Hi, home gym owners and small studios keep asking us for a proper squat rack that gives the floor back afterwards. I'd like a wall-mounted folding squat rack with a pull-up bar. One person folds it and sets it up again without tools, pushing or pulling with no more than 200 N. Folded, with the barbell rests lifted off, it stays within 115 mm of the wall; only things above 2.1 m may stand out further. Ceilings are 3.0 m. It must stay folded by itself, and we want a lock against children as well.

In use it carries 400 kg on the barbell and a 130 kg person on a pull-up bar at least 2.0 m up and 0.9 m off the wall. Barbells have a 28 to 29 mm shaft, 1,310 mm between collars and 450 mm plates; leave 300 mm between plates and wall. The barbell must rest at heights from 600 to 1,450 mm, and ISO 20957-4 wants the rest's lip 20 to 40 mm above where it lies. Attachments people already own have to fit: they're made for 3 inch square uprights with 1 inch pins on a 2 inch pitch, and some use 5/8 inch pins. Walls are 2x4 timber studs at 16 or 24 inch centres behind half-inch board. It lives indoors, with sweaty hands and steel bars knocking the paint.

We'll build 2,000 a year. Keep it under 85 kg so that two fitters can manage, and under €380 to make, or the shops won't stock it. We're an ordinary metal fabricator: machining, welding, punching and laser, tube bending, sawing, press brakes and our own paint line. Suppliers nearby do castings, forgings, rubber, plastics, plating and standard hardware.

## Design

## What wall, floor and ceiling leave

400 kg is 3.9 kN. I design for 4,450 N, or 2,225 N per rest, which leaves 13% in hand. The 130 kg user becomes 1,500 N, for gentle swinging. The plates set the reach: the barbell's centre must lie at least 225 + 300 = 525 mm from the wall. Folded, that reach has to shrink to 115 mm while the pull-up bar stays attached.

## Getting a 2.3 m frame out of the way

| Option | At the brief's limits | Result |
|---|---|---|
| Uprights on gates that swing sideways | Fold flat, but a pull-up bar 0.9 m out must come off each time | Rejected |
| Whole frame hinged at its top | 50 kg about 1.1 m out is some 540 N·m; the feet sweep over 2 m of floor | Rejected |
| Two pairs of equal arms, frame rises upright | 248 N·m; rises 431 mm | Chosen |
| No lifting help | 248 / 0.462 = 537 N | Fails 200 N |
| Gas springs | About 106 N before friction | Chosen |
| Uprights with 5 mm wall | 18 kg more, 92 kg in all | Fails 85 kg |
| Uprights with 3 mm wall | 74 kg in all | Chosen |

The arms are 463.55 mm between pivots and rise 4° toward the uprights. This puts the barbell 584 mm from the wall and leaves 359 mm behind the plates. Arms of 400 mm would leave 296 mm. The feet stand on the floor, so the barbell's weight goes down the tubes and the arms carry only push and pull.

## Stopping short of dead centre

If the arms reached vertical, a pull low on the frame could drive the upper arms the wrong way. Rubber buffers on the uprights' backs therefore land on the wall brackets 2.4° earlier, after 83.6° of travel. The tube's front is then 8 + 19 + 75 = 102 mm from the wall.

Each arm is jogged by 36 mm. Folded, the upright lies beside the wall pivot, whose nut and bolt end stand 28.6 mm in from the arm. The jog leaves 9 mm between bolt and tube.

## Sharing the lift

The moving frame weighs about 50 kg with the rests on: 50 × 9.81 × 0.462 = 227 N·m, and the arms bring it to 248. Four 700 N gas springs push between a lug on each bracket ear and the arm. With the rack down they are compressed to 178 mm and push about 875 N at a 57 mm lever: 4 × 875 × 0.0568 = 199 N·m. The remaining 49 N·m keeps the feet planted and takes 106 N to lift.

Folded, the lever is 20 mm, but the weight's moment is only about 10 N·m, so the springs hold the frame to the wall with about 98 N. They work from 178 to 241 mm within a range of 165 to 245, so they never act as stops.

The lug's hole is a slot with 10 mm of travel. A spring goes on at its free length with the rack folded, and lowering the rack drives its stud to the seat.

For the lock, a 16 mm pin goes through a folded lower arm and the upright. In use it parks in a side hole.

## Pivots at a price

Bronze bushes with sleeves welded through the tubes would add machining at eight places and welding at four. The cost target decides for stepped nylon spacers on plain M16 bolts. The step is 0.8 mm longer than the arm is thick, so the nut clamps the spacer and the arm stays free. A clamp of 6 kN on about 410 mm² of nylon is 15 MPa.

## Uprights and barbell rests

The tube is 75 mm, the stock size next to 3 inch. It has 24 front holes of 26 mm, 25.8 mm once coated, at 50.8 mm pitch. Smaller rows of 17 mm take 5/8 inch pins.

A rest turns a quarter turn, its 25 mm pin enters front and rear holes, and it swings down so that a channel wraps the tube and stops it pulling out. I size the pin to carry the tilt alone: 2,225 N × 107 mm = 238 N·m at worst, or 155 MPa. The cradle's weakest section is 39.6 × 10 mm beside the pin hole. With the barbell against the lip it sees 2,225 × 93 / 660 = 314 MPa. That rules out S235. The 16 mm bend radius in 10 mm plate calls for S355 in its cold-forming grade, S355MC.

The seat leans back 2°, so the barbell rolls away from the lip.

## The pull-up triangle

Side plate, brace and upright form a bolted triangle on each side, joined by two bars. The front bar is 1,045 mm from the wall. The rear one ties the plates near their bolts and gives a second grip. A 32 × 4 mm tube over 1,065 mm sees 1,500 × 1,065 / 4 / 2,199 = 182 MPa, so it is S355. The user's moment pulls on the upper arms with 1,500 × 538 / 1,753 = 460 N together.

## Holding to the studs

Each bracket has slots for four screws at 16 inch centres, or three at 24 inch. A spring's torque pries on the outer screw: 875 × 57 / 31.5 = 1.6 kN. With a user on the bar I estimate 2.0 kN, against 2.2 kN allowed for 87 mm in the stud. A full barbell adds 4,450 × 77 / 1,753 = 195 N to the arms' 460 N, or some 0.2 kN on the screw, which leaves nothing in hand until the brackets grow.

## Pieces and processes

Flat pieces share three plate thicknesses and one laser, which needs no tooling at 2,000 racks a year.

| Piece | Material | Process and what it asks |
|---|---|---|
| Upright | S235 tube | Saw, drill and tap in a jig, powder coat; holes clear of the corners |
| Wall bracket, arm | S235, 8 mm | Laser, two bends, coat; holes clear of bends |
| Side plate, brace, brace spacer | S235, 8 mm | Laser, coat; rounded corners |
| Pull-up bar | S355 tube | Saw, weld into the side plates, then coat |
| Cup cradle | S355MC, 10 mm | Laser, bend, tap, weld, coat; 16 mm inside radius |
| Cup wrap | S235, 6 mm | Laser, bend, weld, coat |
| Cup pin | S355 bar | Turn, weld, coat; lead-in chamfer |
| Liners | HDPE, 8 mm | Rout from sheet; screw heads sunk |
| Pivot spacer | PA6 | Mould, since 16,000 a year pay for the tool; draft and even walls |
| Stud plate, for the spring on the arm | S235, 10 mm | Laser, drill, tap, zinc plate |

Bought: gas springs with ball studs, buffers, tube plugs, lock pin and clip, and all screws, nuts and washers.

## Building it on the wall

1. Weld the pull-up frame and the rests, then coat.
2. Fit liners, plugs, buffers and stud plates.
3. Level the brackets and screw them to the studs.
4. Bolt the arms to the brackets, then the uprights to the lower arms.
5. Lower the pull-up frame between the uprights. The top bolts join it, the uprights and the upper arms; then bolt on the braces.
6. Two people lift the rack and pin it. Fit the springs, lower the rack and tighten their stud nuts.

## Check against the brief

- **One person, no tools, 200 N:** to be tested. I estimate 160 N to lift with friction, and 110 to 175 N to pull it down.
- **115 mm folded:** met, 102 mm with the rests off, or 8 + 25 + 75 = 108 mm with taller buffers. Left on, they reach about 240 mm.
- **Overhang only above 2.1 m:** met, the braces start at 2,343 mm.
- **3.0 m ceiling:** met, 2,723 mm folded.
- **Stays folded by itself:** met by calculation, with the springs' 98 N.
- **Lock against children:** partly met. The pin stops a child from pulling the rack down, but it sits about 770 mm up, where an older child could draw clip and pin. A keyed padlock must replace the clip, through a wider hole in the pin.
- **400 kg barbell:** met by calculation for a resting bar, 314 of 355 MPa in bending at worst. A bar dropped into the rests is to be tested. Only 13% is left for that shock at the pin hole, and a load let go at once counts double: 2 × 2,225 × 93 / 1,167 = 355 MPa even across the back's full 70 mm. So the cradle needs a stronger section from the pin hole down to the seat, worked out for the drop.
- **130 kg user:** to be tested. The bar has margin, at 182 of 355 MPa; the outer wall screws have little. Twice the user's 0.4 kN would overload them, so the brackets must grow to 100 mm high: 875 × 57 / 50 = 1.0 kN from a spring.
- **Pull-up bar position:** met by the front bar, 2,253 mm up and 1,045 mm out.
- **Barbell fit:** met, 32 mm from each rest to the collar.
- **Plates to wall:** met, 359 mm.
- **Resting heights:** met, 542 to 1,660 mm in 50.8 mm steps. The lowest hole is unusable for a rest, whose wrap would meet the arm. The parked lock pin's head blocks the left rest at 593 mm, unless the pin moves to another side hole.
- **Lip:** met, 22 mm.
- **Attachments:** met for 1 inch pins, 25.4 mm in 25.8 mm holes, with 1.2 mm extra play on the tube. Pins of 5/8 inch fit the 17 mm rows, but have 10 mm of play in the 1 inch holes and need reducing sleeves there.
- **Studs:** met for both pitches, with slots at 0, 203 and 610 mm from the middle; the screws' hold waits for the higher brackets.
- **85 kg:** to be weighed with the stronger cradles. It is about 74 kg now, and 80 kg with the brackets 37 mm higher.
- **€380:** not costed; every piece must be priced before release. Nylon pivots, shared plate and one arm for all four corners serve it.
- **Sweat and knocks:** not shown. HDPE covers the rests' backs and seats, but their lips, the uprights and the pull-up bars have only powder coat, whose build-up must be settled by corrosion and impact tests.

Hazards still to remove: folded, only 19 mm remains between uprights and brackets, which can trap fingers, so hands belong between the brackets. Buffers 25 mm high must give fingers the 25 mm of ISO 13854, with the screw heads behind the uprights sunk flush and the lock hole moved to suit. A folded spring also pushes its stud along the slot, where only the tightened nut holds it. If all four slip, the rack swings about 33 mm off the wall before the springs catch it, so an insert must fill each slot's free end.

The model that follows has none of these yet, and each holds up its release:

- cradle section, and S355MC in place of plain S355
- bracket height
- padlock
- buffers and sunk screws
- slot inserts
- reducing sleeves

design.py (build123d, millimetres) builds the pieces and their assembly, and ends with product, the parts list, where each made piece names the folder of its shop programs. Its other words: bodies: what moves as one, the first standing still; joins: how the copies of a body hold; joints: a tree, each at 0 in the pose drawn; stops: copies that meet at the end of a range; loops: pins that close a linkage; order: each copy with the way it comes from, and how far; show: about six seconds of the product at work; stands: false if it is held, hung or bolted down; mounted: what a wall, door or bench holds; bends: pressed aside as the other moves; carries: the load of its use; yearly: how many are made in a year; spec: the ratings, loads, sizes and flows of such a product.

FILE: design.py
"""Wall-mounted squat rack that folds upward. x runs along the wall, y toward it, z up."""
import math
from build123d import *

INCH = 25.4
PLATE, HEAVY, LIGHT = 8, 10, 6  # steel plate
BEND_R = {LIGHT: 8, PLATE: 10, HEAVY: 16}  # inside radius of a bend in each
CORNER = 6  # corners that hands meet
COAT = 0.08  # powder coat

# Uprights; heights count from the tube's lower end
TUBE = 75  # the stock size next to 3 inch tube
TUBE_R, TUBE_L = 6, 90 * INCH
TUBE_WALL = 3  # 11 gauge
POST_X = 578
BOLT_HOLE = 17  # for M16 bolts and 5/8 inch attachments
PIVOT_HOLE = 16.5  # a close fit on the M16 bolts of the pivots and the pull-up frame
CUP_HOLE = 26  # 25.8 once coated, for the 25.4 mm pins of 1 inch attachments
LOW_AT, BRACE_AT, TOP_AT, CUP_AT = 19, 76, 88, 57  # inches
FOOT, PLUG_DEEP, PLUG_SKIN, PLUG_RIB = 6, 20, 2, 1.2
LOW_Z, BRACE_Z, TOP_Z, CUP_Z = (FOOT + n * INCH for n in (LOW_AT, BRACE_AT, TOP_AT, CUP_AT))

# Rubber buffers, screwed into the uprights' backs, land on the wall brackets: the folded rack is 4 inches deep
BUFFER_AT = (30, 70 * INCH)
BUFFER_D, BUFFER_TIP, BUFFER_H, BUFFER_PLATE, BUFFER_STUD = 25, 21, 19, 2, 18

# Arms and pivots
ARM_L, STRAP_W, ARM_SLOPE = 18.25 * INCH, 63, 4  # the arms rise toward the uprights
JOG, JOG_ANGLE, JOG_AT = 36, 45, 45  # JOG_AT, LOCK_AT: from the upright's pivot
LOCK_AT, LOCK_SLOT = 6 * INCH, 24
ARM_HOLE = 30.6
SPACER_D, SPACER_FLANGE = 44, 2
SPACER_STEP, SPACER_BORE, SPACER_DRAFT = 30, 16.3, 0.5
CORE_D, CORE_DEEP, CORES = 3, 8, 12  # blind holes keep the step's walls even
END_PLAY = 0.8  # the step is this much longer than the arm is thick

# Standard fasteners
M16, M12, M6 = (16, 24), (12, 18), (6, 10)
WASHER_T, SMALL_WASHER_T, BRACE_WASHER_T, LAG_WASHER_T = 3.4, 3, 2.5, 2

# Wall brackets
PIVOT_OUT = 45  # pivot from the wall; the ear is short, so that the folded arms stop 2.4 degrees before dead centre
LUG_OUT, LUG_DOWN, LUG_R = 23, 52, 13  # the spring's stud, from the pivot; set low, to balance the rack
LUG_HOLE, LUG_TRAVEL, LUG_ANGLE = 9, 10, 30  # its fitting slot runs forward and down from there
STUD_PITCH = 16 * INCH  # wall studs at 16 or 24 inch centres
LAG_X = [n * STUD_PITCH for n in (-1.5, -0.5, 0.5, 1.5)]
LAG_SLOT = (22, 9)
LAG_D, LAG_AF, LAG_HEAD = 8, 13, 5.5
LAG_L = 110  # 87 mm in the stud, behind 1/2 inch board: 2.2 kN allowed, where springs and user pry with 2 kN at most

# Gas springs and their stud plates
SPRING_AT = 189  # along the arm, from the wall pivot
GAS_L, GAS_STROKE, GAS_FORCE = 245, 80, 700  # a stock length, filled to order; it works from 178 to 241, and the slot's far end gives 247
GAS_TUBE, GAS_ROD, GAS_END, BALL, BALL_RISE, SOCKET = 18, 8, 20, 10, 11, 16
STUD_D, STUD_AF, STUD_SHORT, STUD_LONG, FLANGE_NUT_H = 8, 13, 9, 18, 8  # M8 ball studs
STUD_PLATE, SCREW_PITCH, SCREW_D, SCREW_HOLE = (60, 20), 40, M6[0], 6.6

# Pull-up frame; (y, z) from the upper pivot
BAR_D, BAR_HOLE = 32, 32.4
BAR_WALL, BAR_PLUG_HEAD, BAR_PLUG_DEEP = 4, 2, 13
FRONT_BAR, REAR_BAR, TIP_R, ROOT_R = (-538, 12), (-62, -4), 26, 36
ROOT_ARC, TIP_ARC = (-75, 180), (75, 175)  # start and sweep of the side plate's round ends
SAG, WAIST = 38, 68  # the side plate's middle lies this far under its chord, and is this deep
BRACE_TOP, BRACE_FOOT = (-370, -22), (0, BRACE_Z - TOP_Z)
BRACE_W, BRACE_R, BRACE_NOSE, BRACE_HOLE = 48, 490, 36, 13
RING_D = 40  # the spacer between brace and upright

# J-cups; from the pin's axis
CUP_W, CUP_TOP, CUP_DROP, CUP_SEAT = 70, 30, 182, 66  # the seat takes a 28 to 29 mm barbell shaft
LIP_L, LIP_ANGLE = 28, 50  # the lip stands 22 mm over the barbell's resting place; ISO 20957-4 asks for 20 to 40
SEAT_TILT = 2  # the barbell rolls to the back
WRAP_H, WRAP_DROP = 70, 102
WRAP_PLAY = 1  # round the tube
PIN_D, PIN_L, PIN_HEAD, PIN_SUNK, PIN_HOLE, PIN_LEAD = 25, 84, 30, 4, 30.4, 3
LINER_T, CSK_D, CSK_SUNK = 8, 13.4, 1
BACK_SCREWS = (68, 156)  # down from the cup's top
SEAT_SCREWS = (19, 51)  # forward from the seat's rear end

# Storage lock: a clevis pin and R-clip go through a lower arm's slot and the upright's lock hole.
# In use they are parked in a side hole above the lower pivot, which no arm passes
PARK_AT = 25  # inches
LOCK_D, LOCK_L, LOCK_HEAD, LOCK_HOLE, LOCK_END = 16, 140, (25, 4.5), 4, 6
CLIP_WIRE, CLIP_L, CLIP_TRAVEL = 3.2, 60, 80

# Places that follow from the sizes
POST_IN, POST_OUT = POST_X - TUBE / 2, POST_X + TUBE / 2
ARM_IN = POST_OUT + SPACER_FLANGE + JOG
ARM_OUT = ARM_IN + PLATE
EAR_IN = ARM_OUT + SPACER_FLANGE
EAR_OUT = EAR_IN + PLATE
ALONG = Vector(0, -math.cos(math.radians(ARM_SLOPE)), math.sin(math.radians(ARM_SLOPE)))
WALL_Y = -ARM_L * ALONG.Y + PIVOT_OUT
JOG_RUN = JOG / math.tan(math.radians(JOG_ANGLE))
WRAP_IN = TUBE / 2 + WRAP_PLAY
CUP_BACK = WRAP_IN + LIGHT  # the cradle's back, from the tube's axis
HEEL = HEAVY + BEND_R[HEAVY]  # outside radius of the cradle's bends
BACK_L = CUP_TOP + CUP_DROP - HEEL
LEAN = math.asin((PLATE + BUFFER_H + TUBE / 2 - PIVOT_OUT) / ARM_L)  # the folded arms, off the vertical
FOLD = 90 - math.degrees(LEAN) - ARM_SLOPE
FRONT_HOLES = {(0, n * INCH): d for d, row in ((BOLT_HOLE, range(3, 22, 3)), (CUP_HOLE, range(25, 72, 2)), (BOLT_HOLE, range(74, 90, 3))) for n in row}
SIDE_HOLES = {(0, n * INCH): d for d, row in ((BOLT_HOLE, (7, *range(25, 50, 6), *range(67, 89, 3))), (CUP_HOLE, (55, 61)),
                                              (PIVOT_HOLE, (LOW_AT, BRACE_AT, TOP_AT))) for n in row}
SIDE_HOLES[LOCK_AT * math.sin(LEAN), LOW_AT * INCH - LOCK_AT] = BOLT_HOLE  # the lock hole lies 6 mm off the middle, in line with the folded arm's slot
UP, DOWN = (Align.CENTER, Align.CENTER, Align.MIN), (Align.CENTER, Align.CENTER, Align.MAX)


def make_upright():
    with BuildPart() as upright:
        with BuildSketch():
            RectangleRounded(TUBE, TUBE, TUBE_R)
            RectangleRounded(TUBE - 2 * TUBE_WALL, TUBE - 2 * TUBE_WALL, TUBE_R - TUBE_WALL, mode=Mode.SUBTRACT)
        extrude(amount=TUBE_L)
        for face, holes in ((Plane.XZ, FRONT_HOLES), (Plane.YZ, SIDE_HOLES)):
            with BuildSketch(face):
                for d in set(holes.values()):
                    with Locations([place for place in holes if holes[place] == d]):
                        Circle(d / 2)
            extrude(amount=TUBE, both=True, mode=Mode.SUBTRACT)
        with Locations([Location((0, TUBE / 2, z), (-90, 0, 0)) for z in BUFFER_AT]):
            Hole(SCREW_D / 2, 2 * TUBE_WALL)  # tapped M6
    return upright.part


def ear_outline():
    """An ear with its spring lug: x out from the wall, y up."""
    pivot, seat, r = Vector(PIVOT_OUT, 0), Vector(PIVOT_OUT + LUG_OUT, -LUG_DOWN), STRAP_W / 2
    lug = seat + Vector(LUG_TRAVEL, 0).rotate(Axis.Z, -LUG_ANGLE)
    way, lean = (lug - pivot).normalized(), math.degrees(math.acos((r - LUG_R) / (lug - pivot).length))
    front, rear = way.rotate(Axis.Z, lean), way.rotate(Axis.Z, -lean)
    with BuildSketch() as ear:
        Rectangle(PIVOT_OUT, STRAP_W, align=(Align.MIN, Align.CENTER))
        Polygon(pivot + rear * r, lug + rear * LUG_R, lug + front * LUG_R, pivot + front * r, align=None)
        with Locations(pivot):
            Circle(r)
            Circle(PIVOT_HOLE / 2, mode=Mode.SUBTRACT)
        with Locations(lug):
            Circle(LUG_R)
        SlotCenterPoint((seat + lug) / 2, lug, LUG_HOLE, mode=Mode.SUBTRACT)
    return ear.sketch


def make_wall_bracket():
    """The wall is z = 0."""
    reach, r = PIVOT_OUT + LUG_OUT + LUG_TRAVEL + LUG_R, BEND_R[PLATE]
    with BuildPart() as bracket:
        with BuildSketch(Plane.XZ):
            with Locations((0, reach)):
                RectangleRounded(2 * EAR_OUT, 2 * reach, r + PLATE)
                RectangleRounded(2 * EAR_IN, 2 * (reach - PLATE), r, mode=Mode.SUBTRACT)
        extrude(amount=2 * STRAP_W, both=True)
        with BuildSketch(Plane.ZY):
            add(ear_outline())
        extrude(amount=EAR_OUT, both=True, mode=Mode.INTERSECT)
        with BuildSketch():
            with Locations([(x, 0) for x in [0, *LAG_X]]):
                SlotOverall(*LAG_SLOT)
        extrude(amount=PLATE, mode=Mode.SUBTRACT)
    return bracket.part


def arm_outline(stretch=0):
    """An arm seen from the side, from its wall pivot along x; the flat blank is longer by stretch."""
    length = ARM_L + stretch
    with BuildSketch() as outline:
        with Locations((length / 2, 0)):
            SlotCenterToCenter(length, STRAP_W)
        with Locations((0, 0), (length, 0)):
            Circle(ARM_HOLE / 2, mode=Mode.SUBTRACT)
        with Locations((ARM_L - LOCK_AT, 0)):
            SlotOverall(LOCK_SLOT, BOLT_HOLE, mode=Mode.SUBTRACT)
        with Locations((SPRING_AT, 0)), GridLocations(0, SCREW_PITCH, 1, 2):
            Circle(SCREW_HOLE / 2, mode=Mode.SUBTRACT)
    return outline.sketch


def make_arm():
    """The inner face at the wall pivot is z = 0; the far end is jogged toward -z."""
    knee, mid = ARM_L - JOG_AT, PLATE / 2
    with BuildPart() as arm:
        with BuildSketch(Plane.XZ):
            with BuildLine():
                FilletPolyline((-STRAP_W, mid), (knee - JOG_RUN, mid), (knee, mid - JOG), (ARM_L + STRAP_W, mid - JOG), radius=BEND_R[PLATE] + mid)
            trace(line_width=PLATE)
        extrude(amount=STRAP_W, both=True)
        extrude(arm_outline(), amount=2 * JOG, both=True, mode=Mode.INTERSECT)
    return arm.part


def make_pivot_spacer():
    step = PLATE + END_PLAY
    lean = math.tan(math.radians(SPACER_DRAFT))
    with BuildPart() as spacer:
        Cylinder(SPACER_D / 2, SPACER_FLANGE, align=DOWN)
        Cone(SPACER_STEP / 2, SPACER_STEP / 2 - lean * step, step, align=UP)
        with Locations((0, 0, step)):
            Cone(SPACER_BORE / 2 + lean * (step + SPACER_FLANGE), SPACER_BORE / 2, step + SPACER_FLANGE, align=DOWN, mode=Mode.SUBTRACT)
        with Locations((0, 0, -SPACER_FLANGE)), PolarLocations((SPACER_STEP + SPACER_BORE) / 4, CORES):
            Cylinder(CORE_D / 2, CORE_DEEP, align=UP, mode=Mode.SUBTRACT)
    return spacer.part


def make_stud_plate():
    with BuildPart() as plate:
        with BuildSketch():
            SlotOverall(*STUD_PLATE, rotation=90)
        extrude(amount=HEAVY)
        Hole(STUD_D / 2)  # tapped M8 for the spring's ball stud
        with GridLocations(0, SCREW_PITCH, 1, 2):
            Hole(SCREW_HOLE / 2)
    return plate.part


def make_side_plate():
    tip = Vector(FRONT_BAR)
    with BuildPart() as plate:
        with BuildSketch():
            with BuildLine():
                root = CenterArc((0, 0), ROOT_R, *ROOT_ARC)
                nose = CenterArc(tip, TIP_R, *TIP_ARC)
                ThreePointArc(root @ 1, tip / 2 + (0, WAIST / 2 - SAG), nose @ 0)
                ThreePointArc(nose @ 1, tip / 2 - (0, WAIST / 2 + SAG), root @ 0)
            make_face()
        extrude(amount=PLATE)
        Hole(PIVOT_HOLE / 2)
        with Locations(BRACE_TOP):
            Hole(BRACE_HOLE / 2)
        with Locations(FRONT_BAR, REAR_BAR):
            Hole(BAR_HOLE / 2)
    return plate.part


def make_brace():
    with BuildPart() as brace:
        with BuildSketch():
            with BuildLine(mode=Mode.PRIVATE):
                spine = RadiusArc(BRACE_TOP, BRACE_FOOT, BRACE_R)
            SlotArc(spine, BRACE_W)
            with Locations(Plane(spine @ 0, x_dir=spine % 0, z_dir=(0, 0, 1))):
                Rectangle(BRACE_NOSE, BRACE_W, align=(Align.MAX, Align.CENTER))
            fillet(vertices().sort_by(Axis.X)[:2], CORNER)
        extrude(amount=PLATE)
        with Locations(BRACE_TOP):
            Hole(BRACE_HOLE / 2)
        with Locations(BRACE_FOOT):
            Hole(BOLT_HOLE / 2)
    return brace.part


def make_pull_up_bar():
    with BuildPart() as bar:
        Cylinder(BAR_D / 2, 2 * POST_IN)
        Hole(BAR_D / 2 - BAR_WALL)
    return bar.part


def make_ring(bore, outside, thick):
    """The brace's spacer, and all washers."""
    with BuildPart() as ring:
        Cylinder(outside / 2, thick, align=UP)
        Hole(bore / 2)
    return ring.part


def make_brace_spacer():
    return make_ring(BOLT_HOLE, RING_D, PLATE)


# The faces of the cradle that carry the liners: x across, y along the liner, z out of the steel
BACK_FACE = Plane((0, -HEAVY, CUP_TOP), x_dir=(-1, 0, 0), z_dir=(0, -1, 0))
SEAT_UP = Vector(0, 0, 1).rotate(Axis.X, -SEAT_TILT)
SEAT_FACE = Plane((0, -HEEL, HEEL - CUP_DROP), x_dir=(-1, 0, 0), z_dir=SEAT_UP).offset(-BEND_R[HEAVY])


def make_cup_cradle():
    """The back is y = 0, the pin's axis is y."""
    mid, r = HEAVY / 2, BEND_R[HEAVY] + HEAVY / 2
    heel_back, lip_back = (r * math.tan(math.radians(angle / 2)) for angle in (90 + SEAT_TILT, LIP_ANGLE))
    heel = Vector(-mid, CUP_TOP - BACK_L - heel_back)
    knee = heel + Vector(-heel_back - CUP_SEAT - lip_back, 0).rotate(Axis.Z, -SEAT_TILT)
    tip = knee + Vector(-lip_back - LIP_L, 0).rotate(Axis.Z, -SEAT_TILT - LIP_ANGLE)
    with BuildPart() as cradle:
        with BuildSketch(Plane.YZ):
            with BuildLine():
                FilletPolyline((-mid, CUP_TOP), heel, knee, tip, radius=r)
            trace(line_width=HEAVY)
        extrude(amount=CUP_W / 2, both=True)
        short = [e for e in cradle.edges().filter_by(GeomType.LINE) if abs(e.length - HEAVY) < 0.01]
        fillet([e for e in short if e.center().Z > 0 or e.center().Y < tip.X + 1], CORNER)
        with Locations(Plane.XZ):
            Cylinder(PIN_HOLE / 2, HEAVY, align=UP, mode=Mode.SUBTRACT)
        for face, screws in ((BACK_FACE, BACK_SCREWS), (SEAT_FACE, SEAT_SCREWS)):
            with Locations(face), Locations([(0, y) for y in screws]):
                Hole(SCREW_D / 2, HEAVY)  # tapped M6
    return cradle.part


def make_cup_wrap():
    """A channel round the tube's axis, open toward -x."""
    r = BEND_R[LIGHT]
    with BuildPart() as wrap:
        with BuildSketch():
            RectangleRounded(2 * CUP_BACK, 2 * CUP_BACK, r + LIGHT)
            RectangleRounded(2 * WRAP_IN, 2 * WRAP_IN, r, mode=Mode.SUBTRACT)
            split(bisect_by=Plane.YZ.offset(r - WRAP_IN))
        extrude(amount=WRAP_H / 2, both=True)
        fillet(wrap.edges().filter_by(Axis.Y).group_by(Axis.X)[0], CORNER)
    return wrap.part


def make_cup_pin():
    """The head's shoulder, which faces the tube, is z = 0."""
    with BuildPart() as pin:
        Cylinder(PIN_HEAD / 2, LIGHT + HEAVY - PIN_SUNK, align=DOWN)  # sunk in the cradle to leave room for the weld
        Cylinder(PIN_D / 2, PIN_L, align=UP)
        chamfer(pin.faces().sort_by(Axis.Z)[-1].edges(), PIN_LEAD)
    return pin.part


def make_liner(length, screws):
    with BuildPart() as liner:
        with BuildSketch():
            RectangleRounded(CUP_W, length, CORNER, align=(Align.CENTER, Align.MIN))
        extrude(amount=LINER_T)
        with Locations([(0, y, LINER_T) for y in screws]):
            CounterSinkHole(SCREW_HOLE / 2, CSK_D / 2 + CSK_SUNK, counter_sink_angle=90)
    return liner.part


def make_back_liner():
    return make_liner(BACK_L, BACK_SCREWS)


def make_seat_liner():
    return make_liner(CUP_SEAT, SEAT_SCREWS)


# ---- Bought parts

def make_foot_plug():
    inside = TUBE - 2 * TUBE_WALL
    with BuildPart() as plug:
        with BuildSketch():
            RectangleRounded(TUBE, TUBE, TUBE_R)
        extrude(amount=-FOOT)
        fillet(plug.faces().sort_by(Axis.Z)[0].edges(), FOOT / 3)
        with BuildSketch():
            RectangleRounded(inside - 2 * PLUG_RIB, inside - 2 * PLUG_RIB, PLUG_SKIN)
        extrude(amount=PLUG_DEEP)
        with BuildSketch(*[Plane.XY.offset(PLUG_DEEP * n / 5) for n in range(1, 5)]):
            RectangleRounded(inside, inside, TUBE_R - TUBE_WALL)
        extrude(amount=PLUG_RIB)
        hollow = inside - 2 * (PLUG_RIB + PLUG_SKIN)
        Box(hollow, hollow, PLUG_DEEP, align=UP, mode=Mode.SUBTRACT)
    return plug.part


def make_bar_plug():
    bore = BAR_D / 2 - BAR_WALL
    with BuildPart() as plug:
        Cylinder(BAR_D / 2, BAR_PLUG_HEAD, align=UP)
        fillet(plug.faces().sort_by(Axis.Z)[-1].edges(), BAR_PLUG_HEAD / 2)
        Cylinder(bore - PLUG_RIB, BAR_PLUG_DEEP, align=DOWN)
        with Locations([(0, 0, -BAR_PLUG_DEEP * n / 5) for n in range(1, 5)]):
            Cylinder(bore, PLUG_RIB)
        Cylinder(bore - PLUG_RIB - PLUG_SKIN, BAR_PLUG_DEEP, align=DOWN, mode=Mode.SUBTRACT)
    return plug.part


def make_buffer_stud():
    with BuildPart() as stud:
        Cylinder(SCREW_D / 2, BUFFER_STUD, align=UP)
        chamfer(stud.faces().sort_by(Axis.Z)[-1].edges(), SCREW_D / 10)
        Cylinder(BUFFER_D / 2 - 1, BUFFER_PLATE, align=DOWN)
    return stud.part


def make_buffer():
    with BuildPart() as buffer:
        Cone(BUFFER_TIP / 2, BUFFER_D / 2, BUFFER_H, align=DOWN)
        fillet(buffer.faces().sort_by(Axis.Z)[0].edges(), 1.5)
        add(make_buffer_stud(), mode=Mode.SUBTRACT)
    return buffer.part


def make_hexagon(flats, height):
    with BuildPart() as hexagon:
        with BuildSketch():
            RegularPolygon(flats / 2, 6, major_radius=False)
        extrude(amount=height)
        Cone(flats / 2 + height * math.sqrt(3), flats / 2, height, align=UP, mode=Mode.INTERSECT)
    return hexagon.part


def make_bolt(d, flats, head, length, point=0.6):
    with BuildPart() as bolt:
        add(make_hexagon(flats, head))
        Cylinder(d / 2, length, align=DOWN)
        chamfer(bolt.faces().sort_by(Axis.Z)[0].edges(), point)
    return bolt.part


def make_lock_nut(d, flats, hexagon, height):
    with BuildPart() as nut:
        add(make_hexagon(flats, hexagon))
        with Locations((0, 0, hexagon)):
            Cone(0.47 * flats, 0.4 * flats, height - hexagon, align=UP)
        Hole(d / 2)
    return nut.part


def make_flange_nut():
    with BuildPart() as nut:
        add(make_hexagon(STUD_AF, FLANGE_NUT_H))
        Cylinder(17.9 / 2, 1.2, align=UP)
        Hole(STUD_D / 2)
    return nut.part


def make_socket_screw(length, countersunk):
    with BuildPart() as screw:
        Cylinder(SCREW_D / 2, length, align=DOWN)
        if countersunk:
            Cone(SCREW_D / 2, CSK_D / 2, (CSK_D - SCREW_D) / 2, align=DOWN)
        else:
            Cylinder(5.25, 3.3, align=UP)
            fillet(screw.faces().sort_by(Axis.Z)[-1].edges(), 2.8)
        with BuildSketch(screw.faces().sort_by(Axis.Z)[-1]):
            RegularPolygon(2, 6, major_radius=False)
        extrude(amount=-2.2, mode=Mode.SUBTRACT)
    return screw.part


def make_ball_stud(thread):
    """The ball's middle is the origin, here and in the spring's two ends."""
    with BuildPart() as stud:
        Sphere(BALL / 2)
        Cylinder(BALL / 4, BALL_RISE, align=DOWN)
        with Locations((0, 0, -BALL_RISE)):
            add(make_hexagon(STUD_AF, 4))
            Cylinder(STUD_D / 2, thread, align=DOWN)
    return stud.part


def make_spring_end(d, length):
    """A ball socket with a round body that runs along x."""
    with BuildPart() as end:
        with Locations((0, 0, 2)):
            Cylinder(SOCKET / 2, BALL)
        fillet(end.faces().sort_by(Axis.Z)[-1].edges(), 2)
        with Locations(Plane.YZ):
            Cylinder(BALL / 2 + 0.5, GAS_END, align=UP)
        with Locations(Plane.YZ.offset(GAS_END)):
            Cylinder(d / 2, length, align=UP)
        Sphere(BALL / 2 + 0.1, mode=Mode.SUBTRACT)
        Cylinder(BALL / 2 - 1, BALL, align=DOWN, mode=Mode.SUBTRACT)
    return end.part

def make_spring_barrel():
    length = GAS_L - GAS_STROKE - 2 * GAS_END - 3
    with BuildPart() as barrel:
        add(make_spring_end(GAS_TUBE, length))
        fillet(barrel.edges().filter_by(GeomType.CIRCLE).filter_by(lambda e: e.radius == GAS_TUBE / 2), 2)
        with Locations(Plane.YZ.offset(GAS_END + length)):
            Cylinder(GAS_ROD / 2 + 0.1, length - 4, align=DOWN, mode=Mode.SUBTRACT)
    return barrel.part


def make_spring_rod():
    return make_spring_end(GAS_ROD, GAS_L - GAS_STROKE - 2 * GAS_END - 8)


def make_lock_pin():
    with BuildPart() as pin:
        Cylinder(LOCK_D / 2, LOCK_L, align=DOWN)
        Cylinder(LOCK_HEAD[0] / 2, LOCK_HEAD[1], align=UP)
        rims = pin.edges().filter_by(GeomType.CIRCLE).sort_by(Axis.Z)
        chamfer([rims[0], rims[-1]], 1.6)
        with Locations(Plane.XZ), Locations((0, LOCK_END - LOCK_L)):
            Hole(LOCK_HOLE / 2)
    return pin.part


def make_clip():
    """The straight leg lies on the x axis; the wavy leg grips the pin."""
    grip, loop, bend, y = (LOCK_D + CLIP_WIRE) / 2, 2.4 * CLIP_WIRE, 2 * CLIP_WIRE, 3.2 * CLIP_WIRE
    x = math.sqrt((grip + bend) ** 2 - y ** 2)
    back = -x - math.sqrt((bend + loop) ** 2 - (y - loop) ** 2)
    f, g = loop / (loop + bend), grip / (grip + bend)
    tip = CLIP_L + back - loop - CLIP_WIRE / 2
    with BuildPart() as clip:
        with BuildLine():
            leg = Line((tip, 0), (back, 0))
            for point in ((back - f * (x + back), loop + f * (y - loop)), (-g * x, g * y), (g * x, g * y), (x + 0.77 * bend, y - 0.64 * bend)):
                leg = TangentArc(leg @ 1, point, tangent=leg % 1)
        with BuildSketch(Plane.YZ.offset(tip)):
            Circle(CLIP_WIRE / 2)
        sweep()
    return clip.part


# ---- Places. A side is -1 (left) or 1 (right); a corner is one arm's side and height.
SIDES = (-1, 1)
CORNERS = [(s, z) for z in (LOW_Z, TOP_Z) for s in SIDES]


def at(side, x, point, facing=1, x_dir=ALONG):
    """A place x from the middle, with its z axis outward (facing 1) or inward (-1)."""
    return Plane(Vector(point) + (side * x, 0, 0), x_dir=x_dir, z_dir=(side * facing, 0, 0)).location


def on_arm(z, along=0):
    return Vector(0, 0, z) + ALONG * (along - ARM_L)


def lug(z):
    return on_arm(z) - (0, LUG_OUT, LUG_DOWN)


def spring_way(z):
    return (lug(z) - on_arm(z, SPRING_AT)).normalized()


BALL_X = EAR_OUT + BALL_RISE
PARK = (0, 0, FOOT + PARK_AT * INCH - (BOLT_HOLE - LOCK_D) / 2 + COAT)  # the pin lies on the holes' lower edges
CLIP_X = POST_OUT - LOCK_L + LOCK_END
BRACE_BOLT = (0, BRACE_TOP[0], TOP_Z + BRACE_TOP[1])
BRACE_IN = POST_IN - 2 * PLATE
HEAD_X = POST_OUT + SPACER_FLANGE + PLATE + END_PLAY  # the washer on an arm's front end
NUT_X = {LOW_Z: POST_IN, TOP_Z: POST_IN - PLATE, BRACE_Z: BRACE_IN}  # the washer under each through-bolt's nut

if __name__ == "__main__":
    upright, plug, bracket, arm, spacer = make_upright(), make_foot_plug(), make_wall_bracket(), make_arm(), make_pivot_spacer()
    side_plate, brace, ring, bar = make_side_plate(), make_brace(), make_brace_spacer(), make_pull_up_bar()
    cradle, wrap, cup_pin, back_liner, seat_liner = make_cup_cradle(), make_cup_wrap(), make_cup_pin(), make_back_liner(), make_seat_liner()
    bar_plug, buffer_stud, buffer = make_bar_plug(), make_buffer_stud(), make_buffer()
    stud_plate, barrel, rod = make_stud_plate(), make_spring_barrel(), make_spring_rod()
    barrel_stud, rod_stud, flange_nut = make_ball_stud(STUD_SHORT), make_ball_stud(STUD_LONG), make_flange_nut()
    ear_bolt, low_bolt, top_bolt = (make_bolt(*M16, 10, length) for length in (50, 120, 130))
    brace_bolt, lag = make_bolt(*M12, 7.5, 40), make_bolt(LAG_D, LAG_AF, LAG_HEAD, LAG_L, point=3)
    nut16, nut12, nut6 = make_lock_nut(*M16, 14.8, 19.6), make_lock_nut(*M12, 10.8, 14.4), make_lock_nut(*M6, 5.2, 7)
    washer, washer16, washer12 = make_ring(17.5, 44.5, WASHER_T), make_ring(BOLT_HOLE, 30, SMALL_WASHER_T), make_ring(BRACE_HOLE, 24, BRACE_WASHER_T)
    lag_washer, plate_screw, liner_screw = make_ring(8.4, 24, LAG_WASHER_T), make_socket_screw(30, False), make_socket_screw(16, True)

    walls = [Plane.XZ.shift_origin((0, 0, on_arm(z).Z)).offset(-WALL_Y).location for z in (LOW_Z, TOP_Z)]
    lags = [wall * Pos(x, 0, PLATE) for wall in walls for x in LAG_X]
    screws = [at(s, ARM_IN, on_arm(z, SPRING_AT)) * Pos(0, n * SCREW_PITCH / 2) for s, z in CORNERS for n in (-1, 1)]
    cups = [Pos(s * POST_X, -CUP_BACK, CUP_Z) for s in SIDES]
    frame = Plane.YZ.shift_origin((0, 0, TOP_Z)).location
    backs = [Location((s * POST_X, TUBE / 2, FOOT + z), (90, 0, 0)) for s in SIDES for z in BUFFER_AT]
    through = [(s, z) for z in NUT_X for s in SIDES]

    assembly = Compound(children=[
        *[wall * bracket for wall in walls],  # Wall bracket
        *[place * lag_washer for place in lags],  # Lag washer
        *[place * Pos(Z=LAG_WASHER_T) * lag for place in lags],  # Lag screw
        *[Pos(s * POST_X, 0, FOOT) * upright for s in SIDES],  # Upright
        *[Pos(s * POST_X, 0, FOOT) * plug for s in SIDES],  # Foot plug
        *[place * buffer_stud for place in backs],  # Buffer stud
        *[place * buffer for place in backs],  # Buffer
        *[at(s, ARM_IN, on_arm(z)) * arm for s, z in CORNERS],  # Arm
        *[at(s, ARM_OUT, on_arm(z), -1) * spacer for s, z in CORNERS],  # Pivot spacer
        *[at(s, POST_OUT + SPACER_FLANGE, (0, 0, z)) * spacer for s, z in CORNERS],  # Pivot spacer
        *[at(s, EAR_OUT, on_arm(z)) * washer for s, z in CORNERS],  # Washer
        *[at(s, ARM_IN - END_PLAY, on_arm(z), -1) * washer for s, z in CORNERS],  # Washer
        *[at(s, HEAD_X, (0, 0, z)) * washer for s, z in CORNERS],  # Washer
        *[at(s, NUT_X[z], (0, 0, z), -1) * washer for s, z in through],  # Washer
        *[at(s, EAR_OUT + WASHER_T, on_arm(z)) * ear_bolt for s, z in CORNERS],  # Ear bolt
        *[at(s, HEAD_X + WASHER_T, (0, 0, LOW_Z)) * low_bolt for s in SIDES],  # Upright bolt
        *[at(s, POST_OUT + SMALL_WASHER_T, (0, 0, BRACE_Z)) * low_bolt for s in SIDES],  # Upright bolt
        *[at(s, HEAD_X + WASHER_T, (0, 0, TOP_Z)) * top_bolt for s in SIDES],  # Top bolt
        *[at(s, POST_OUT, (0, 0, BRACE_Z)) * washer16 for s in SIDES],  # Small washer
        *[at(s, ARM_IN - END_PLAY - WASHER_T, on_arm(z), -1) * nut16 for s, z in CORNERS],  # Lock nut
        *[at(s, NUT_X[z] - WASHER_T, (0, 0, z), -1) * nut16 for s, z in through],  # Lock nut
        *[frame * Pos(Z=s * (POST_IN - PLATE / 2) - PLATE / 2) * side_plate for s in SIDES],  # Side plate
        *[frame * Pos(*place) * bar for place in (FRONT_BAR, REAR_BAR)],  # Pull-up bar
        *[at(s, POST_IN, (0, y, TOP_Z + z)) * bar_plug for y, z in (FRONT_BAR, REAR_BAR) for s in SIDES],  # Bar plug
        *[frame * Pos(Z=s * (BRACE_IN + PLATE / 2) - PLATE / 2) * brace for s in SIDES],  # Brace
        *[at(s, POST_IN, (0, 0, BRACE_Z), -1) * ring for s in SIDES],  # Brace spacer
        *[at(s, x, BRACE_BOLT, way) * washer12 for x, way in ((POST_IN, 1), (BRACE_IN, -1)) for s in SIDES],  # Brace washer
        *[at(s, POST_IN + BRACE_WASHER_T, BRACE_BOLT) * brace_bolt for s in SIDES],  # Brace bolt
        *[at(s, BRACE_IN - BRACE_WASHER_T, BRACE_BOLT, -1) * nut12 for s in SIDES],  # Brace nut
        *[at(s, ARM_OUT, on_arm(z, SPRING_AT)) * stud_plate for s, z in CORNERS],  # Stud plate
        *[place * Pos(Z=PLATE + HEAVY) * plate_screw for place in screws],  # Plate screw
        *[place * Rot(X=180) * nut6 for place in screws],  # Plate nut
        *[at(s, BALL_X, on_arm(z, SPRING_AT)) * barrel_stud for s, z in CORNERS],  # Gas spring barrel stud
        *[at(s, BALL_X, on_arm(z, SPRING_AT), x_dir=spring_way(z)) * barrel for s, z in CORNERS],  # Gas spring barrel
        *[at(s, BALL_X, lug(z), x_dir=-spring_way(z)) * rod for s, z in CORNERS],  # Gas spring rod
        *[at(s, BALL_X, lug(z)) * rod_stud for s, z in CORNERS],  # Gas spring rod stud
        *[at(s, EAR_IN, lug(z), -1) * flange_nut for s, z in CORNERS],  # Flange nut
        *[cup * cradle for cup in cups],  # Cup cradle
        *[cup * Pos(0, CUP_BACK, -WRAP_DROP) * Rot(Z=90 - 90 * s) * wrap for cup, s in zip(cups, SIDES)],  # Cup wrap
        *[cup * Pos(Y=LIGHT) * Rot(X=-90) * cup_pin for cup in cups],  # Cup pin
        *[cup * BACK_FACE.location * back_liner for cup in cups],  # Back liner
        *[cup * SEAT_FACE.location * seat_liner for cup in cups],  # Seat liner
        *[cup * face.location * Pos(0, y, LINER_T - CSK_SUNK) * liner_screw for cup in cups for face, ys in ((BACK_FACE, BACK_SCREWS), (SEAT_FACE, SEAT_SCREWS)) for y in ys],  # Liner screw
        at(-1, POST_OUT, PARK, x_dir=(0, 0, 1)) * make_lock_pin(),  # Lock pin-1
        at(-1, CLIP_X, PARK, x_dir=(0, -1, 0)) * make_clip(),  # R-clip-1
    ])


# ---- The product. Copies of a corner are numbered 1 to 4: lower left, lower right, upper left, upper right.
def copies(name, *numbers):
    return [f"{name}-{n}" for n in numbers]


def each(n, *names):
    return [f"{name}-{n}" for name in names]


def point(side, x, place):
    return list(at(side, x, place).position)


def made(folder, material, finish):
    return {"folder": folder, "material": material, "finish": finish}


def bought(name, finish="zinc steel", material="steel", thread=None, **more):
    threads = {"threads": [dict(zip(("male", "d", "pitch"), thread), **{"from": [0, 0, thread[3]], "to": [0, 0, thread[4]]})]} if thread else {}
    return {"bought": name, "finish": finish, "material": material, **threads, **more}


def put(names, way, travel, **more):
    return {"put": names, "from": list(way), "travel": travel, **more}


STEEL = "mild steel S235"
STRONG_STEEL = "structural steel S355"  # for the bars, and the cups' cradles and pins
CRADLE_STEEL = "S355MC to EN 10149-2"
BLACK, GRIP_BLACK, PINK = "#151515 paint", "#202127 paint", "#e0358f paint"
GAS_SPRING = f"gas spring {GAS_ROD}/{GAS_TUBE}, stroke {GAS_STROKE}, length {GAS_L}, {GAS_FORCE} N, end damping, ball sockets, M8 studs"
BUFFER = f"rubber bumper with stud {BUFFER_D} x {BUFFER_H}, M6 x {BUFFER_STUD}, 26 kg"
SPRING_PARTS = ("Gas spring barrel stud", "Gas spring barrel", "Gas spring rod", "Gas spring rod stud")
FOLD_AXIS, FRONT, BEHIND, ABOVE = [-1, 0, 0], [0, -1, 0], [0, 1, 0], [0, 0, 1]
CUP_OUT = PIN_L + 20
CUP_FREE, CUP_SWING = 90, 117  # a cup pulls out at a quarter turn, and swings on until its wrap meets the tube
BARBELL, USER = 4450, 1500

bodies = {"wall": [], "rack": [
    *[c for n in (1, 2) for c in each(n, "Upright", "Foot plug", "Side plate", "Pull-up bar", "Brace", "Brace spacer", "Brace bolt", "Brace nut", "Top bolt", "Small washer")],
    *copies("Brace washer", 1, 2, 3, 4), *copies("Upright bolt", 1, 2, 3, 4), *copies("Pivot spacer", 5, 6, 7, 8),
    *[c for n in (1, 2, 3, 4) for c in each(n, "Bar plug", "Buffer stud", "Buffer")],
    *copies("Washer", *range(9, 19)), *copies("Lock nut", *range(5, 11))], "lock pin": ["Lock pin-1"], "clip": ["R-clip-1"]}
# Each M16 nut gets 20 Nm over its own drag: 6 kN, which clamps the side plate, is 15 MPa on a spacer's step, and half of what dents the tube.
joints = [{"name": "rack pivot", "type": "hinge", "on": "arm 1", "moves": "rack", "at": point(-1, POST_OUT, (0, 0, LOW_Z)), "axis": FOLD_AXIS, "range": [-FOLD, 0]}]
loops, joins, order = [], [], []

for n, z in ((1, LOW_Z), (2, TOP_Z)):
    lagged = range(4 * n - 3, 4 * n + 1)
    order += [put([f"Wall bracket-{n}"], FRONT, 120), put(copies("Lag washer", *lagged), FRONT, 20), put(copies("Lag screw", *lagged), FRONT, LAG_L + 15)]

for n, (s, z) in enumerate(CORNERS, 1):
    out, inward, pair = [s, 0, 0], [-s, 0, 0], (2 * n - 1, 2 * n)
    bodies[f"arm {n}"] = [*each(n, "Arm", "Stud plate", "Gas spring barrel stud"), *copies("Plate screw", *pair), *copies("Plate nut", *pair)]
    bodies[f"barrel {n}"], bodies[f"rod {n}"] = [f"Gas spring barrel-{n}"], [f"Gas spring rod-{n}"]
    hinge = {"type": "hinge", "on": "wall", "moves": f"arm {n}", "at": point(s, ARM_OUT, on_arm(z)), "axis": FOLD_AXIS}
    if n == 1:
        # The lift starts at 110 N and friction; from 62 degrees the gas springs take over, and press the rack to the wall with 100 N.
        joints.insert(0, {"name": "fold", **hinge, "range": [0, FOLD], "holds_by": each(1, *SPRING_PARTS[1:3])})
    else:
        joints.append({"name": f"wall pivot {n}", **hinge, "range": [0, FOLD]})
        loops.append({"between": [f"arm {n}", "rack"], "at": point(s, POST_OUT, (0, 0, z)), "axis": FOLD_AXIS})
    ball = point(s, BALL_X, on_arm(z, SPRING_AT))
    squeezed = GAS_L - (lug(z) - on_arm(z, SPRING_AT)).length
    joints += [{"name": f"ball {n}", "type": "hinge", "on": f"arm {n}", "moves": f"barrel {n}", "at": ball, "axis": FOLD_AXIS},
               {"name": f"stroke {n}", "type": "slide", "on": f"barrel {n}", "moves": f"rod {n}", "at": ball, "axis": list(spring_way(z)), "range": [squeezed - GAS_STROKE, squeezed]}]
    loops.append({"between": [f"rod {n}", "wall"], "at": point(s, BALL_X, lug(z)), "axis": FOLD_AXIS})
    order += [{"group": f"arm {n}", "steps": [
        {"put": [f"Arm-{n}"]}, put([f"Stud plate-{n}"], out, 20), put(copies("Plate screw", *pair), out, 40), put(copies("Plate nut", *pair), inward, 20),
        put([f"Pivot spacer-{n}"], out, 20), put([f"Pivot spacer-{n + 4}"], inward, 20)]},
        put([f"@arm {n}"], FRONT, 100), put([f"Washer-{n}"], out, 20), put([f"Ear bolt-{n}"], out, 60),
        put([f"Washer-{n + 4}"], inward, 35), put([f"Lock nut-{n}"], inward, 35)]

# The pull-up frame is MIG welded in a jig, then bolted between the uprights.
joins += [[f"Pull-up bar-{a}", f"Side plate-{b}", "weld"] for a in (1, 2) for b in (1, 2)]
joins += [[f"Bar plug-{n}", f"Pull-up bar-{(n + 1) // 2}", "press"] for n in (1, 2, 3, 4)]
for n, s in enumerate(SIDES, 1):
    out, inward = [s, 0, 0], [-s, 0, 0]
    joins.append([f"Foot plug-{n}", f"Upright-{n}", "press"])
    order += [{"group": f"upright {n}", "steps": [
        {"put": [f"Upright-{n}"]}, put([f"Foot plug-{n}"], [0, 0, -1], 30), *[put(each(k, "Buffer stud", "Buffer"), BEHIND, 30) for k in (2 * n - 1, 2 * n)]]},
              put([f"@upright {n}"], FRONT, 100),
              put([f"Washer-{n + 8}"], out, 20), put([f"Upright bolt-{n}"], out, 130), put([f"Washer-{n + 12}"], inward, 35), put([f"Lock nut-{n + 4}"], inward, 35)]
order += [{"group": "pull-up frame", "steps": [{"put": ["Side plate-1"]}, put(copies("Pull-up bar", 1, 2), [1, 0, 0], 20), put(["Side plate-2"], [1, 0, 0], 20),
                                              put(copies("Bar plug", 1, 3), [-1, 0, 0], 20), put(copies("Bar plug", 2, 4), [1, 0, 0], 20)]},
          put(["@pull-up frame"], ABOVE, 120)]
for n, s in enumerate(SIDES, 1):
    out, inward = [s, 0, 0], [-s, 0, 0]
    order += [put([f"Washer-{n + 10}"], out, 20), put([f"Top bolt-{n}"], out, 140), put([f"Washer-{n + 14}"], inward, 35), put([f"Lock nut-{n + 6}"], inward, 35),
              put([f"Small washer-{n}"], out, 20), put([f"Upright bolt-{n + 2}"], out, 130), put([f"Brace spacer-{n}"], inward, 50),
              put([f"Brace-{n}"], inward, 50), put([f"Washer-{n + 16}"], inward, 35), put([f"Lock nut-{n + 8}"], inward, 35),
              put([f"Brace washer-{n}"], out, 20), put([f"Brace bolt-{n}"], out, 50), put([f"Brace washer-{n + 2}"], inward, 30), put([f"Brace nut-{n}"], inward, 30)]
# Each spring goes on at its free length, with the rack folded and pinned and the rod's stud in the far half of the lug's slot, its nut finger tight.
# Lowering the rack drives the stud up the slot to its seat, where the nut is tightened; folding and slackening it unloads the spring again.
for n, (s, z) in enumerate(CORNERS, 1):
    order += [put(each(n, *SPRING_PARTS), [s, 0, 0], 40), put([f"Flange nut-{n}"], [-s, 0, 0], 15)]

# The cups are MIG welded in a jig that stands for the tube: the pin by a plug weld, the wrap by two upright seams, clear of the tapped holes.
# The liner screws are set with thread locker.
for n, s in enumerate(SIDES, 1):
    swing = {"at": [s * POST_X, 0, CUP_Z], "axis": [0, -s, 0]}
    back, seat = copies("Liner screw", 4 * n - 3, 4 * n - 2), copies("Liner screw", 4 * n - 1, 4 * n)
    bodies[f"cup {n}"] = each(n, "Cup cradle", "Cup wrap", "Cup pin", "Back liner", "Seat liner") + back + seat
    joins += [[f"{name}-{n}", f"Cup cradle-{n}", "weld"] for name in ("Cup pin", "Cup wrap")]
    joints.append({"name": f"cup {n}", "type": "turn-slide", "on": "rack", "moves": f"cup {n}", "at": swing["at"], "axis": FRONT, "about": swing["axis"],
                   "range": {"turn": [0, CUP_SWING], "slide": [0, CUP_OUT]}, "after": {f"cup {n}.turn": CUP_FREE}, "comes_out": True, "holds_by": "hand"})
    order += [{"group": f"cup {n}", "steps": [
        {"put": [f"Cup cradle-{n}"]}, put([f"Cup pin-{n}"], BEHIND, 20), put([f"Cup wrap-{n}"], BEHIND, 20),
        put([f"Seat liner-{n}"], SEAT_UP, 40), put(seat, SEAT_UP, 20), put([f"Back liner-{n}"], FRONT, 20), put(back, FRONT, 20)]},
        put([f"@cup {n}"], FRONT, CUP_OUT, turn={**swing, "angle": CUP_FREE})]

joints += [{"name": "lock", "type": "slide", "on": "rack", "moves": "lock pin", "at": point(-1, POST_OUT, PARK), "axis": [-1, 0, 0], "range": [0, LOCK_L],
            "after": {"clip": CLIP_TRAVEL}, "comes_out": True},
           {"name": "clip", "type": "slide", "on": "lock pin", "moves": "clip", "at": point(-1, CLIP_X, PARK), "axis": BEHIND, "range": [0, CLIP_TRAVEL], "comes_out": True}]
order += [put(["Lock pin-1"], [-1, 0, 0], LOCK_L), put(["R-clip-1"], BEHIND, CLIP_TRAVEL)]

product = {
    "name": "Folding squat rack",
    "yearly": 2000,
    "pieces": {
        "Upright": made("upright", STEEL, PINK),
        "Wall bracket": made("wall_bracket", STEEL, BLACK),
        "Arm": made("arm", STEEL, BLACK),
        "Pivot spacer": made("pivot_spacer", "PA6", "black plastic"),
        "Stud plate": made("stud_plate", STEEL, "zinc steel"),
        "Side plate": made("side_plate", STEEL, GRIP_BLACK),  # the welded frame has one textured coat
        "Pull-up bar": made("pull_up_bar", STRONG_STEEL, GRIP_BLACK),
        "Brace": made("brace", STEEL, BLACK),
        "Brace spacer": made("brace_spacer", STEEL, BLACK),
        "Cup cradle": made("cup_cradle", STRONG_STEEL, BLACK),
        "Cup wrap": made("cup_wrap", STEEL, BLACK),
        "Cup pin": made("cup_pin", STRONG_STEEL, BLACK),
        "Back liner": made("back_liner", "HDPE", "black plastic"),
        "Seat liner": made("seat_liner", "HDPE", "black plastic"),
        "Foot plug": bought("tube end plug for tube 75 x 75 x 2-3", "black plastic", "polyethylene"),
        "Bar plug": bought("tube end plug for tube dia. 32 x 3-4", "black plastic", "polyethylene"),
        "Buffer stud": bought(BUFFER, thread=(True, SCREW_D, 1, 0, BUFFER_STUD)),
        "Buffer": bought(BUFFER, "black rubber", "rubber"),
        **{name: bought(GAS_SPRING, "black paint") for name in SPRING_PARTS[1:3]},
        "Gas spring barrel stud": bought(GAS_SPRING, thread=(True, STUD_D, 1.25, -BALL_RISE, -BALL_RISE - STUD_SHORT)),
        "Gas spring rod stud": bought(GAS_SPRING, thread=(True, STUD_D, 1.25, -BALL_RISE, -BALL_RISE - STUD_LONG)),
        "Flange nut": bought("serrated flange nut M8, class 8, zinc plated, DIN 6923", thread=(False, STUD_D, 1.25, 0, FLANGE_NUT_H)),
        "Lag screw": bought(f"hexagon lag screw DIN 571 {LAG_D} x {LAG_L}", thread=(True, LAG_D, -3.6, -0.4 * LAG_L, -LAG_L)),
        "Lag washer": bought("large washer ISO7093 M8, 24 x 2"),
        "Washer": bought("flat washer 5/8 USS, 44.5 x 3.4"),
        "Lock pin": bought(f"clevis pin ISO2341 B {LOCK_D} x {LOCK_L}"),
        "R-clip": bought("R-clip 3.2 mm, for 12 to 16 mm pin, DIN11024", material="spring steel", flexible=True),
        **{name: {"bought": size} for name, size in {
            "Ear bolt": "ISO4017 M16x50", "Upright bolt": "ISO4017 M16x120", "Top bolt": "ISO4017 M16x130", "Lock nut": "ISO7040 M16",
            "Small washer": "ISO7089 M16", "Brace bolt": "ISO4017 M12x40", "Brace nut": "ISO7040 M12", "Brace washer": "ISO7089 M12",
            "Plate nut": "ISO7040 M6"}.items()},
        "Plate screw": {"bought": "ISO7380 M6x30", "finish": "zinc steel"},
        "Liner screw": {"bought": "ISO10642 M6x16", "finish": "blackened steel"},
    },
    "bodies": bodies, "joins": joins, "joints": joints, "loops": loops, "order": order,
    "stops": [{"joint": "fold", "at": FOLD, "between": ["Buffer-2", "Wall bracket-2"]}, *[{"joint": f"cup {n}.turn", "at": 0, "between": each(n, "Cup wrap", "Upright")} for n in (1, 2)]],
    "bends": [["R-clip-1", "Lock pin-1"]],
    "show": [{"move": {joint: to}, "seconds": seconds} for joint, to, seconds in (
        ("cup 2.turn", CUP_FREE, 0.4), ("cup 2.slide", CUP_OUT, 0.4), ("cup 2.slide", 0, 0.4), ("cup 2.turn", 0, 0.4),
        ("fold", FOLD, 2.5), ("fold", 0, 2.5))],
    "spec": {"loads": [{"on": "Cup cradle-2", "newtons": BARBELL / 2, "way": [0, 0, -1], "at": list(SEAT_FACE.from_local_coords((0, CUP_SEAT / 2)) + (POST_X, -CUP_BACK, CUP_Z))}]},
    "carries": [{"on": copies("Seat liner", 1, 2), "newtons": BARBELL}, {"on": ["Pull-up bar-1"], "newtons": USER}],

    "stands": False, "mounted": copies("Wall bracket", 1, 2) + copies("Lag screw", *range(1, 9)),  # in use the feet also stand on the floor
}
